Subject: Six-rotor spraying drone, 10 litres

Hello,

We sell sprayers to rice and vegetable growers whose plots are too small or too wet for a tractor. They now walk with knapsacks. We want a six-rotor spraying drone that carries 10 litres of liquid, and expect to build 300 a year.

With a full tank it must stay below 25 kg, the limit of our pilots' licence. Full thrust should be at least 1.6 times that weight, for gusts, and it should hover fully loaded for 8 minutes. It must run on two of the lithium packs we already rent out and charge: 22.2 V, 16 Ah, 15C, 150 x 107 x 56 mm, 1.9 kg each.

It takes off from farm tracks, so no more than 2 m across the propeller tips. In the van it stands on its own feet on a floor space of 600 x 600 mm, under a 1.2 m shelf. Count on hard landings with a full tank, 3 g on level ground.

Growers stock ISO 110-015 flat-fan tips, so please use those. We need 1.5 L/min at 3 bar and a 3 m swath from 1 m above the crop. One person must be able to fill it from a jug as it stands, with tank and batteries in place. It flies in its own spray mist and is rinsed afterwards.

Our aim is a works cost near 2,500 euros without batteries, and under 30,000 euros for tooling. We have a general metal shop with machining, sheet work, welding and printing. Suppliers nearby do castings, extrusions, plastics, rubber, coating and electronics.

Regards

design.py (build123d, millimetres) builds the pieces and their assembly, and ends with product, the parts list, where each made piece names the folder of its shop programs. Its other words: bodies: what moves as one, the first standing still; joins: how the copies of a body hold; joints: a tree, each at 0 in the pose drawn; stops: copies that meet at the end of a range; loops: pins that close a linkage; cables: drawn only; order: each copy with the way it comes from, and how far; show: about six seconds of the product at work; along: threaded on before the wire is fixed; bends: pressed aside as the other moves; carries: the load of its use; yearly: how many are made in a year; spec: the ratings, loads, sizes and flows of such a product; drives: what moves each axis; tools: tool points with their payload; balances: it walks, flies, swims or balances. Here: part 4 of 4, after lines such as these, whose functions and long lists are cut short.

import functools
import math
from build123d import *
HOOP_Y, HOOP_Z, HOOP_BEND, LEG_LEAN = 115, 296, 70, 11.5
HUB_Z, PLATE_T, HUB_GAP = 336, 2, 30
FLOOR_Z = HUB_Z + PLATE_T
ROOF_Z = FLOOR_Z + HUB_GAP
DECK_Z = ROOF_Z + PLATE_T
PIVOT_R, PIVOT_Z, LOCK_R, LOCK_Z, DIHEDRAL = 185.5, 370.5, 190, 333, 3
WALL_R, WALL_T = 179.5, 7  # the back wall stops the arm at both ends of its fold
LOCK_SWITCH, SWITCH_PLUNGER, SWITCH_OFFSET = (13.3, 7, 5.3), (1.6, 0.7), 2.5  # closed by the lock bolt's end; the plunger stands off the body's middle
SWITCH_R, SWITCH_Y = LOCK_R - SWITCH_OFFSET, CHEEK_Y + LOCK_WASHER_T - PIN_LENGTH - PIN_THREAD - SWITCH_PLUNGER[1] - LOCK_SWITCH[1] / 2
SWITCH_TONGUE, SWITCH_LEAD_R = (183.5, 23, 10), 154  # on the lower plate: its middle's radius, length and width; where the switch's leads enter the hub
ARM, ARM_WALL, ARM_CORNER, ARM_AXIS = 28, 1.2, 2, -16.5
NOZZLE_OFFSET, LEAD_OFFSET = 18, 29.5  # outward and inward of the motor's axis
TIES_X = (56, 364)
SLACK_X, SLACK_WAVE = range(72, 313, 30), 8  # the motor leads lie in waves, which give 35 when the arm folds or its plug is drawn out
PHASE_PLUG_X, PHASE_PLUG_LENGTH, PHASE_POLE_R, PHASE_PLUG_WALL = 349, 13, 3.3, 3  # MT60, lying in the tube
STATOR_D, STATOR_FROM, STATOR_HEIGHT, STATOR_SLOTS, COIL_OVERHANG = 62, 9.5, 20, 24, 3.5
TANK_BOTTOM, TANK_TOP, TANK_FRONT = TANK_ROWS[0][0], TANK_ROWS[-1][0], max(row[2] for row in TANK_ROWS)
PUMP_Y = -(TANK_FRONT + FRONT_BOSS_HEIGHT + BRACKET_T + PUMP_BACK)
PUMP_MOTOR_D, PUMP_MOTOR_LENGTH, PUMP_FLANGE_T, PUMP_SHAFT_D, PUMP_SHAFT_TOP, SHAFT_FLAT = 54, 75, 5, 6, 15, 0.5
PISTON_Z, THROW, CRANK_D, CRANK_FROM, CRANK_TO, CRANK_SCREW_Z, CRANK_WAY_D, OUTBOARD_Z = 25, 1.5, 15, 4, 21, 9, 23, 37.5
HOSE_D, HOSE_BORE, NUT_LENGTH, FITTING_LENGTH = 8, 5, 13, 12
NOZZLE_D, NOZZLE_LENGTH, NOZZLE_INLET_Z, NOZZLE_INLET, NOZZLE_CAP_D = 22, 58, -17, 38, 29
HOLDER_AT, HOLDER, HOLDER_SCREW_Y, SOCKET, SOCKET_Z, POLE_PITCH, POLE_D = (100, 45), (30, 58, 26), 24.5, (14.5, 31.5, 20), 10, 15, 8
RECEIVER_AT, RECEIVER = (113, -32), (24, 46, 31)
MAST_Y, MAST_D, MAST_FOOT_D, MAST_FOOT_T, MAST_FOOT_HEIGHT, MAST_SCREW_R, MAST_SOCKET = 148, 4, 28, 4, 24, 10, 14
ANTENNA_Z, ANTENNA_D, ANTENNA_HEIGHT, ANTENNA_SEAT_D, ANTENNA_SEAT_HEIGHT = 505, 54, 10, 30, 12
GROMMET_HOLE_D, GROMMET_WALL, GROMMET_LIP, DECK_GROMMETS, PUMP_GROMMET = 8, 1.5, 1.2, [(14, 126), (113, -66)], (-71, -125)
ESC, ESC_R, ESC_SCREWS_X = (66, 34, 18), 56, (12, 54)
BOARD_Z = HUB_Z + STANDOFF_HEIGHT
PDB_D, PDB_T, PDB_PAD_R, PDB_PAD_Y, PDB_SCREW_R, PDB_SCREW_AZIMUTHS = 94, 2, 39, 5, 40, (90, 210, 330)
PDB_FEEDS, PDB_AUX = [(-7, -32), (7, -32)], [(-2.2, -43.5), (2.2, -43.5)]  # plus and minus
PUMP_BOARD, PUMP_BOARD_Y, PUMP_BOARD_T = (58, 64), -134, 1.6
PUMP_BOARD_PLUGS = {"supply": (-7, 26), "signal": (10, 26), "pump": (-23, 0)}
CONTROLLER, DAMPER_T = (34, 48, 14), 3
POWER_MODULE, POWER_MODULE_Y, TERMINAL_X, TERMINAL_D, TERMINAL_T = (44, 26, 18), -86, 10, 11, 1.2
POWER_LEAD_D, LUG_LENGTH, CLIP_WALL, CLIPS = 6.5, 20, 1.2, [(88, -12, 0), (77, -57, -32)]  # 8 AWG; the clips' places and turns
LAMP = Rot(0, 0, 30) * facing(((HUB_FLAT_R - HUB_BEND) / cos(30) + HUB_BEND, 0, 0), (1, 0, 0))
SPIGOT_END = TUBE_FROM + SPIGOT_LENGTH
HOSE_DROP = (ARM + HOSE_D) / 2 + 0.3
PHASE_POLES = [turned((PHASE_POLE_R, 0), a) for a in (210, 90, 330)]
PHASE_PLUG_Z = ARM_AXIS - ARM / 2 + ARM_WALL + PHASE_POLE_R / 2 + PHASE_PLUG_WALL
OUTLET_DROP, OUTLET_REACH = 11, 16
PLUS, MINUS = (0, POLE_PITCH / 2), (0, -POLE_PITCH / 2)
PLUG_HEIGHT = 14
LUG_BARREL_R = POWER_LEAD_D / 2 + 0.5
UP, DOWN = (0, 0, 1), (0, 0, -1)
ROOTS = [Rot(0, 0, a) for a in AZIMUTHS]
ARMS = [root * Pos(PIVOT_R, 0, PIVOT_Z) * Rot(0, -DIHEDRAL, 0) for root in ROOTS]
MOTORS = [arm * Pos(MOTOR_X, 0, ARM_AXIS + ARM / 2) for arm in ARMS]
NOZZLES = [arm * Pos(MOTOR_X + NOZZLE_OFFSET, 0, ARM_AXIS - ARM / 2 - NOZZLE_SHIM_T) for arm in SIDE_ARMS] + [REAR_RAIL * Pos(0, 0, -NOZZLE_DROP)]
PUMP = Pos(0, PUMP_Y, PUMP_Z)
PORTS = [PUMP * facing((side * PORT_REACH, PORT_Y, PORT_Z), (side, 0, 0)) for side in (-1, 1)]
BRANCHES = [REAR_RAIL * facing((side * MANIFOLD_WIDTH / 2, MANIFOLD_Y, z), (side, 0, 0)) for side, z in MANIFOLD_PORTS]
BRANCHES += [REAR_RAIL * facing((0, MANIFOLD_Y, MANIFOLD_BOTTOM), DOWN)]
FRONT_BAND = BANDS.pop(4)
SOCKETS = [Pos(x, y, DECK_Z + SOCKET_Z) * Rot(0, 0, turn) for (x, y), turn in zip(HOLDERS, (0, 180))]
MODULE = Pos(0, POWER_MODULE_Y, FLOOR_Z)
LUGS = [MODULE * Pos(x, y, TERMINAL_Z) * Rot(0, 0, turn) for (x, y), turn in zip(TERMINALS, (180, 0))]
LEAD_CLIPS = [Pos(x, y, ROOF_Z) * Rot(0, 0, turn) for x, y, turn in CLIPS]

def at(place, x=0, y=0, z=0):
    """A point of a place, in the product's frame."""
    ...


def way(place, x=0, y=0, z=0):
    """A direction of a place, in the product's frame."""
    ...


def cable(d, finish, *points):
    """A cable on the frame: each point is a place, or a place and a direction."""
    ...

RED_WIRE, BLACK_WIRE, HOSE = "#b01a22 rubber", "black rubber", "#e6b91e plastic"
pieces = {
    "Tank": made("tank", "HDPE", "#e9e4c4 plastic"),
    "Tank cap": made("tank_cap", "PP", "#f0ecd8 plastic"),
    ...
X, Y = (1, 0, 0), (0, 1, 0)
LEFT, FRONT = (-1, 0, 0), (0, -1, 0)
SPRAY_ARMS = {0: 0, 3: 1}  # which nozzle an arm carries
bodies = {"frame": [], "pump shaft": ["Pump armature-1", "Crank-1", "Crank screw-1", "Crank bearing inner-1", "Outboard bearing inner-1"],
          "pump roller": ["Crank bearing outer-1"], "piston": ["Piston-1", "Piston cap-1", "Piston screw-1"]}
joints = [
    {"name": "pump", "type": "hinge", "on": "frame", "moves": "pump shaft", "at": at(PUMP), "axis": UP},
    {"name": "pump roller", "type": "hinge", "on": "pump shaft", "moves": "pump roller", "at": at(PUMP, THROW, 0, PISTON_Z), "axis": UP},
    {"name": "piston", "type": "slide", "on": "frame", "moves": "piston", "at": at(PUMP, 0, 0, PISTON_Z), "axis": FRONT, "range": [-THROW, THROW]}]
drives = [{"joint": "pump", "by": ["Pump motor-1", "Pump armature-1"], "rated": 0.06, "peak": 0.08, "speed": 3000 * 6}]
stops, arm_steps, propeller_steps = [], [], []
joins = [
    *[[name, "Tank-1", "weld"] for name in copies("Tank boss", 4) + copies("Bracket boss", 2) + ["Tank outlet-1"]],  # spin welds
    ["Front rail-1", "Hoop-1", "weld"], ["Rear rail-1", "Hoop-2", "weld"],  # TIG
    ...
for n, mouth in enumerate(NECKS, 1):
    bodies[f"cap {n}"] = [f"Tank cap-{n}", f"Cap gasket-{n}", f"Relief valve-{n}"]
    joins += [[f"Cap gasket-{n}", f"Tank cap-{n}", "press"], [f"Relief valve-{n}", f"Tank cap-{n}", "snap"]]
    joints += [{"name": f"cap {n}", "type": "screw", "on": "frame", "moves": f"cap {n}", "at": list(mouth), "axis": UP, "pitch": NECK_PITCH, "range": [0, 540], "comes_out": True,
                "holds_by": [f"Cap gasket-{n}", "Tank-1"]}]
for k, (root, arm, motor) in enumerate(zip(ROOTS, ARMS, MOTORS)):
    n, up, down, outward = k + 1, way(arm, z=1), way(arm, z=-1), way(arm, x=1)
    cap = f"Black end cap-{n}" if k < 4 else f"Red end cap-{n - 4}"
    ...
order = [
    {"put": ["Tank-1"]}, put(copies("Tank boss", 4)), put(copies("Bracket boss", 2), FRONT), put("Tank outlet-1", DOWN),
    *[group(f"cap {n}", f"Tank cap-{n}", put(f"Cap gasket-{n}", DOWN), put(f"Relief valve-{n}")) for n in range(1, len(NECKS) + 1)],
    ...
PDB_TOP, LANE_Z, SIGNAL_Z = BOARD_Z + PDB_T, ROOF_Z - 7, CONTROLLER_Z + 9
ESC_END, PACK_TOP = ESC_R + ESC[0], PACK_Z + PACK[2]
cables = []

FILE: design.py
for k, (root, arm, motor) in enumerate(zip(ROOTS, ARMS, MOTORS)):
    out, along, up = way(root, x=1), way(arm, x=1), way(arm, z=1)
    for y, z in PHASE_POLES:
        dy, dz = 0.7 * y, 0.7 * z
        cables.append({"d": 3.2, "finish": BLACK_WIRE, "through": [
            ["frame", at(root, ESC_END, 2.7 * y, FLOOR_Z + 8), out], ["frame", at(root, 150, 2 * y, LANE_Z - 3), out], ["frame", at(root, WALL_R - WALL_T, dy, PIVOT_Z + ARM_AXIS + dz), out],
            [f"arm {k + 1}", at(arm, 0, dy, ARM_AXIS + dz), along], [f"arm {k + 1}", at(arm, SPIGOT_END, dy, ARM_AXIS + dz), along],
            *[[f"arm {k + 1}", at(arm, crest, dy, ARM_AXIS + dz - SLACK_WAVE * (-1) ** j), along] for j, crest in enumerate(SLACK_X)],
            [f"arm {k + 1}", at(arm, PHASE_PLUG_X - PHASE_PLUG_LENGTH, y, PHASE_PLUG_Z + z), along]]})
        cables.append({"d": 3.2, "finish": BLACK_WIRE, "through": [
            [f"arm {k + 1}", at(arm, PHASE_PLUG_X + PHASE_PLUG_LENGTH, y, PHASE_PLUG_Z + z), along],
            *[[f"arm {k + 1}", at(motor, 2.5 - LEAD_OFFSET - dz, dy, height), up] for height in (-1, STATOR_FROM - COIL_OVERHANG + 0.5)]]})
    for side, finish in ((1, RED_WIRE), (-1, BLACK_WIRE)):
        cables.append(cable(3.2, finish, (at(root, PDB_PAD_R, side * PDB_PAD_Y, PDB_TOP), way(root, x=1, z=2)), (at(root, ESC_R, side * 8, FLOOR_Z + 15), out)))
    start = {0: (17, 0), 1: (17, 14), 2: (-17, 14), 3: (-17, 0), 4: (-17, -14), 5: (17, -14)}[k]
    cables.append(cable(1.6, "white rubber", ((*start, SIGNAL_Z), X if start[0] > 0 else LEFT), at(root, 42, 0, SIGNAL_Z - 2), (at(root, ESC_R, 0, FLOOR_Z + 12), out)))

PACK_POLES = [[at(place, *pole, SOCKET[2] + PLUG_HEIGHT) for pole in (PLUS, MINUS)] for place in SOCKETS]
DECK_POLES = [[(at(place, *pole), DOWN) for pole in (PLUS, MINUS)] for place in SOCKETS]
LUG_ENDS = [(at(place, LUG_LENGTH, 0, LUG_BARREL_R), way(place, x=-1)) for place in LUGS]
INNER_LANE, OUTER_LANE = [[(at(clip, side * POWER_LEAD_D / 2, 0, -CLIP_WALL - LUG_BARREL_R), way(clip, y=-1)) for clip in LEAD_CLIPS] for side in (-1, 1)]
BOARD_PLUGS = {name: (x, PUMP_BOARD_Y + y, BOARD_Z + PUMP_BOARD_T) for name, (x, y) in PUMP_BOARD_PLUGS.items()}
GX, GY = PUMP_GROMMET
cables += [
    # From the packs to their plugs
    cable(POWER_LEAD_D, RED_WIRE, (PACK_POLES[0][0], UP), ((-106, -43, 446), UP), ((-85, -44, 467), X), ((-64, -44, 446), DOWN), ((-64, -44, PACK_TOP), DOWN)),
    cable(POWER_LEAD_D, BLACK_WIRE, (PACK_POLES[0][1], (-0.6, 0, 1)), ((-113, -52, 442), UP), ((-92, -51, 463), X), ((-52, -51, PACK_TOP), (1, 0, -1.3))),
    cable(POWER_LEAD_D, RED_WIRE, (PACK_POLES[1][0], UP), ((97, 41, 441), UP), ((73.5, 41, 464), LEFT), ((50, 41, 441), DOWN), ((50, 41, PACK_TOP), DOWN)),
    cable(POWER_LEAD_D, BLACK_WIRE, (PACK_POLES[1][1], UP), ((100, 48, 439), UP), ((77, 48, 462), LEFT), ((40, 48, PACK_TOP), (-0.7, 0, -1))),
    # From the sockets: plus, minus, and the series link beside both of them
    cable(POWER_LEAD_D, RED_WIRE, DECK_POLES[0][0], ((-84, -52, 358), (0.7, -0.7, 0)), (-57, -77, 361), LUG_ENDS[0]),
    cable(POWER_LEAD_D, BLACK_WIRE, DECK_POLES[1][1], ((88, 34, 359), (-0.35, -1, 0)), *INNER_LANE, LUG_ENDS[1]),
    cable(POWER_LEAD_D, BLACK_WIRE, DECK_POLES[1][0], ((95, 17, 359.2), (-0.25, -1, 0)), *OUTER_LANE, ((30, -96, 359.5), LEFT), ((-30, -96, 359.5), LEFT), (-60, -83, 361),
          ((-83, -66, 358), (-0.78, 0.62, 0)), (DECK_POLES[0][1][0], UP)),
    # From the power module to the distribution board
    *[cable(POWER_LEAD_D, finish, (at(MODULE, x, POWER_MODULE[1] / 2, 13), (0, 1, 0.5)), ((x, y, PDB_TOP), (0, 1, -1.5))) for (x, y), finish in zip(PDB_FEEDS, (RED_WIRE, BLACK_WIRE))],
    # Pump board
    *[cable(1.8, finish, ((x, y, PDB_TOP), UP), (x, -62, 364), ((x, -96, ROOF_Z - 4), FRONT), (at(Pos(BOARD_PLUGS["supply"]), x), DOWN)) for (x, y), finish in zip(PDB_AUX, (RED_WIRE, BLACK_WIRE))],
    cable(1.6, "white rubber", ((7, -CONTROLLER[1] / 2, SIGNAL_Z), FRONT), (5, -62, 364), ((5, -96, ROOF_Z - 4), FRONT), (BOARD_PLUGS["signal"], DOWN)),
    cable(1.4, RED_WIRE, (at(Pos(BOARD_PLUGS["pump"]), y=2), UP), (-40, GY - 4, 356), (GX + 8, GY + 1, 352), ((GX - 1, GY + 1, FLOOR_Z), DOWN), ((GX - 1, GY + 1, HUB_Z - 3), DOWN), (-88, -140, 296),
          (-97, -160, 250), (-98, -165, 205), (-94, -170, 172), (-68, -180, 152), ((-PUMP_MOTOR_D / 2, PUMP_Y, 138), (1, 0, -0.2))),
    cable(1.4, BLACK_WIRE, (at(Pos(BOARD_PLUGS["pump"]), y=-2), UP), (-40, GY - 8, 356), (GX + 9, GY - 1, 352), ((GX + 1, GY - 1, FLOOR_Z), DOWN), ((GX + 1, GY - 1, HUB_Z - 3), DOWN), (-76, -148, 290),
          (-88, -163, 240), (-92, -168, 205), (-87, -172, 178), (-58, -182, 154), ((-PUMP_MOTOR_D / 2, PUMP_Y - 2, 140), (1, 0, -0.2))),
    # To the flight controller
    cable(2.5, BLACK_WIRE, (at(MODULE, -14, POWER_MODULE[1] / 2, 15), (0, 1, 0.5)), ((-14, -50, LANE_Z + 1), Y), ((-7, -CONTROLLER[1] / 2, SIGNAL_Z), Y)),
    *[cable(1, finish, (at(FRONT_BAND * LAMP, side * 0.6, 0, -8), Y), (13 + 0.6 * side, -135, ROOF_Z - 4), ((13 + 0.6 * side, -95, ROOF_Z - 4), Y), (14, -50, LANE_Z + 2 + side),
            ((12, -CONTROLLER[1] / 2, SIGNAL_Z + 0.6 * side), Y)) for side, finish in ((1, RED_WIRE), (-1, BLACK_WIRE))],
    cable(3, BLACK_WIRE, ((-2, MAST_Y - 18, ANTENNA_Z), DOWN), (0, MAST_Y - 12, 480), (7, MAST_Y - 10, 452), (10, MAST_Y - 16, 410), ((*DECK_GROMMETS[0], DECK_Z + 2), DOWN), ((*DECK_GROMMETS[0], ROOF_Z - 2), DOWN),
          ((12, 110, 354), FRONT), ((7, CONTROLLER[1] / 2, SIGNAL_Z), FRONT)),
    cable(2.5, BLACK_WIRE, ((RECEIVER_AT[0], RECEIVER_AT[1] - RECEIVER[1] / 2 + 2, DECK_Z + 16), FRONT), ((*DECK_GROMMETS[1], DECK_Z + 2), DOWN), ((*DECK_GROMMETS[1], ROOF_Z - 2), DOWN),
          (98, -58, 352), (60, -34, 354), ((36, 10, LANE_Z + 3), Y), ((8, 48, LANE_Z + 3), LEFT), ((-7, CONTROLLER[1] / 2, SIGNAL_Z), FRONT)),
]

# The lock switches' loop runs round the hub's floor, under the phase leads, and dips through a grommet to each switch
SWITCH_LANE_Z = FLOOR_Z + 3.5


def switch_lead(root, side):
    """One of a lock switch's two leads, from the switch up into the hub."""
    y = SWITCH_Y + side * 0.8
    return [(at(root, SWITCH_R - LOCK_SWITCH[0] / 2, y, HUB_Z - LOCK_SWITCH[2] / 2), way(root, x=-1)), (at(root, SWITCH_LEAD_R + 10, y, HUB_Z - 10), way(root, x=-1)),
            (at(root, SWITCH_LEAD_R, y, HUB_Z - 2), UP), (at(root, SWITCH_LEAD_R, y, FLOOR_Z), UP)]


SWITCH_OUT = [switch_lead(root, 1) + [(at(root, SWITCH_LEAD_R, y, SWITCH_LANE_Z), way(root, y=1)) for y in (-21, 21)] for root in ROOTS]
SWITCH_IN = [[(at(root, SWITCH_LEAD_R - 5, SWITCH_Y - 9, SWITCH_LANE_Z), way(root, x=1, y=1.73)),
              *[(place, [-v for v in direction]) for place, direction in reversed(switch_lead(root, -1))]] for root in ROOTS]
cables += [
    cable(1.2, "white rubber", ((-3.4, CONTROLLER[1] / 2, SIGNAL_Z), Y), (-3.4, 56, 352), ((-4, 110, SWITCH_LANE_Z), Y), *SWITCH_IN[2]),
    *[cable(1.2, "white rubber", *SWITCH_OUT[k], *SWITCH_IN[(k + 1) % 6]) for k in (2, 3, 4, 5, 0)],
    cable(1.2, "white rubber", *SWITCH_OUT[1], ((4, 110, SWITCH_LANE_Z), FRONT), (3.4, 56, 352), ((3.4, CONTROLLER[1] / 2, SIGNAL_Z), FRONT)),
]

# Hoses, 8 x 5: soft silicone from tank to pump, which takes up the suction's pulses; polyurethane on to the manifold and to each nozzle
MOUTHS = [at(place, z=FITTING_LENGTH) for place in BRANCHES]
cables += [
    cable(HOSE_D, HOSE, ((OUTLET_REACH, 0, TANK_BOTTOM - OUTLET_DROP), X), (41, -20, 95), (22, -52, 74), (-21, -80, 68), (-57, -120, 82), (-81, -160, 114), (-93, -198, 154), (-92, -221, 194), (-76, -234, 228),
          (at(PORTS[0], z=NUT_LENGTH), X)),
    cable(HOSE_D, HOSE, (at(PORTS[1], z=NUT_LENGTH), X), (75, -231, 226), (98, -201, 193), (106, -152, 157), (95, -75, 124), (78, 10, 108), (58, 76, 104), (MOUTHS[1], LEFT)),
    cable(HOSE_D, HOSE, (MOUTHS[3], DOWN), (-15, 97, 51), (-50, 102, 44), (-82, 108, 54), (-92, 113, 78), (-74, HOOP_Y, 102), (at(NOZZLES[2], -NOZZLE_INLET, 0, NOZZLE_INLET_Z), X)),
]
# Each side hose makes a bow beside the tank, which gives the 60 that its arm takes when folded
for k, mouth, rise in ((0, MOUTHS[0], [(68, 62, 119), (108, -6, 141), (153, 26, 195), (182, 70, 258), (192, 50, 304)]), (3, MOUTHS[2], [(58, 84, 125), (105, 35, 138), (156, -8, 162), (197, 25, 203), (210, 68, 257), (202, 50, 304)])):
    arm, side, under = ARMS[k], 1 if k == 0 else -1, ARM_AXIS - HOSE_DROP
    hose = cable(HOSE_D, HOSE, (mouth, (side, 0, 0)), *[(side * x, y, z) for x, y, z in rise])
    hose["through"] += [[f"arm {k + 1}", *p] for p in (
        [at(arm, 30, side * 14, under - 6)], [at(arm, TIES_X[0], 0, under), way(arm, x=1)], [at(arm, sum(TIES_X) / 2, 0, under - 8)], [at(arm, TIES_X[1], 0, under), way(arm, x=1)],
        [at(NOZZLES[SPRAY_ARMS[k]], -NOZZLE_INLET, 0, NOZZLE_INLET_Z), way(arm, x=1, z=-0.3)])]
    cables.append(hose)

# The tank breathes through its caps. The pump moves 0.68 cm3 a turn, two fifths of its chamber's volume, so it primes itself: 3,000 rpm give the three tips 1.8 L/min at 3 bar
TANK_BAR, SPRAY_BAR, BYPASS_BAR = 0.04, 3, 4.5
flows = [{"of": "water", "bar": bar, "in": start, "out": end, "bore": bore} for bar, start, end, bore in (
    (TANK_BAR, [0, 0, TANK_TOP - 20], [OUTLET_REACH - 1, 0, TANK_BOTTOM - OUTLET_DROP], 1),
    *[(SPRAY_BAR, at(BRANCHES[1], z=FITTING_LENGTH - 1), at(BRANCHES[k], z=FITTING_LENGTH - 1), 4) for k in (0, 2, 3)],
    (SPRAY_BAR, at(NOZZLES[0], 1 - NOZZLE_INLET, 0, NOZZLE_INLET_Z), at(NOZZLES[0], z=-NOZZLE_LENGTH - 27), 0.8))]


def running(rotor_turns, pump_turns):
    return {"pump": 360 * pump_turns, **{f"rotor {n}": 360 * rotor_turns for n in range(1, 7)}}


product = {
    "name": "Six-rotor crop sprayer, 10 litre class",
    "yearly": 300,
    "pieces": pieces,
    "bodies": bodies,
    "joins": joins,
    "joints": joints,
    "stops": stops,
    "loops": [{"between": ["piston", "pump roller"], "type": "slot", "at": at(PUMP, THROW, 0, PISTON_Z), "axis": UP, "along": X}],
    "bends": [["Diaphragm-1", name] for name in bodies["piston"]],
    "drives": drives,
    "tools": [{"on": "Tank-1", "at": [0, 7, 220], "payload_kg": 10}],
    "balances": True,
    "cables": cables,
    "order": order,
    "show": [{"move": running(2, 0), "seconds": 1.5}, {"move": running(14, 8), "seconds": 3.5, "steady": True}, {"move": running(16, 9), "seconds": 1}],
    "carries": [{"on": ["Tank-1"], "newtons": 100}],
    "spec": {"grams": 14400, "size": [1760, None, 519], "volts": 44.4, "watts": 3600, "flows": flows,
             "loads": [{"in": "Tank-1", "bar": TANK_BAR}, {"in": "Pump cover-1", "bar": BYPASS_BAR}, {"in": "Manifold-1", "bar": BYPASS_BAR}]},
}
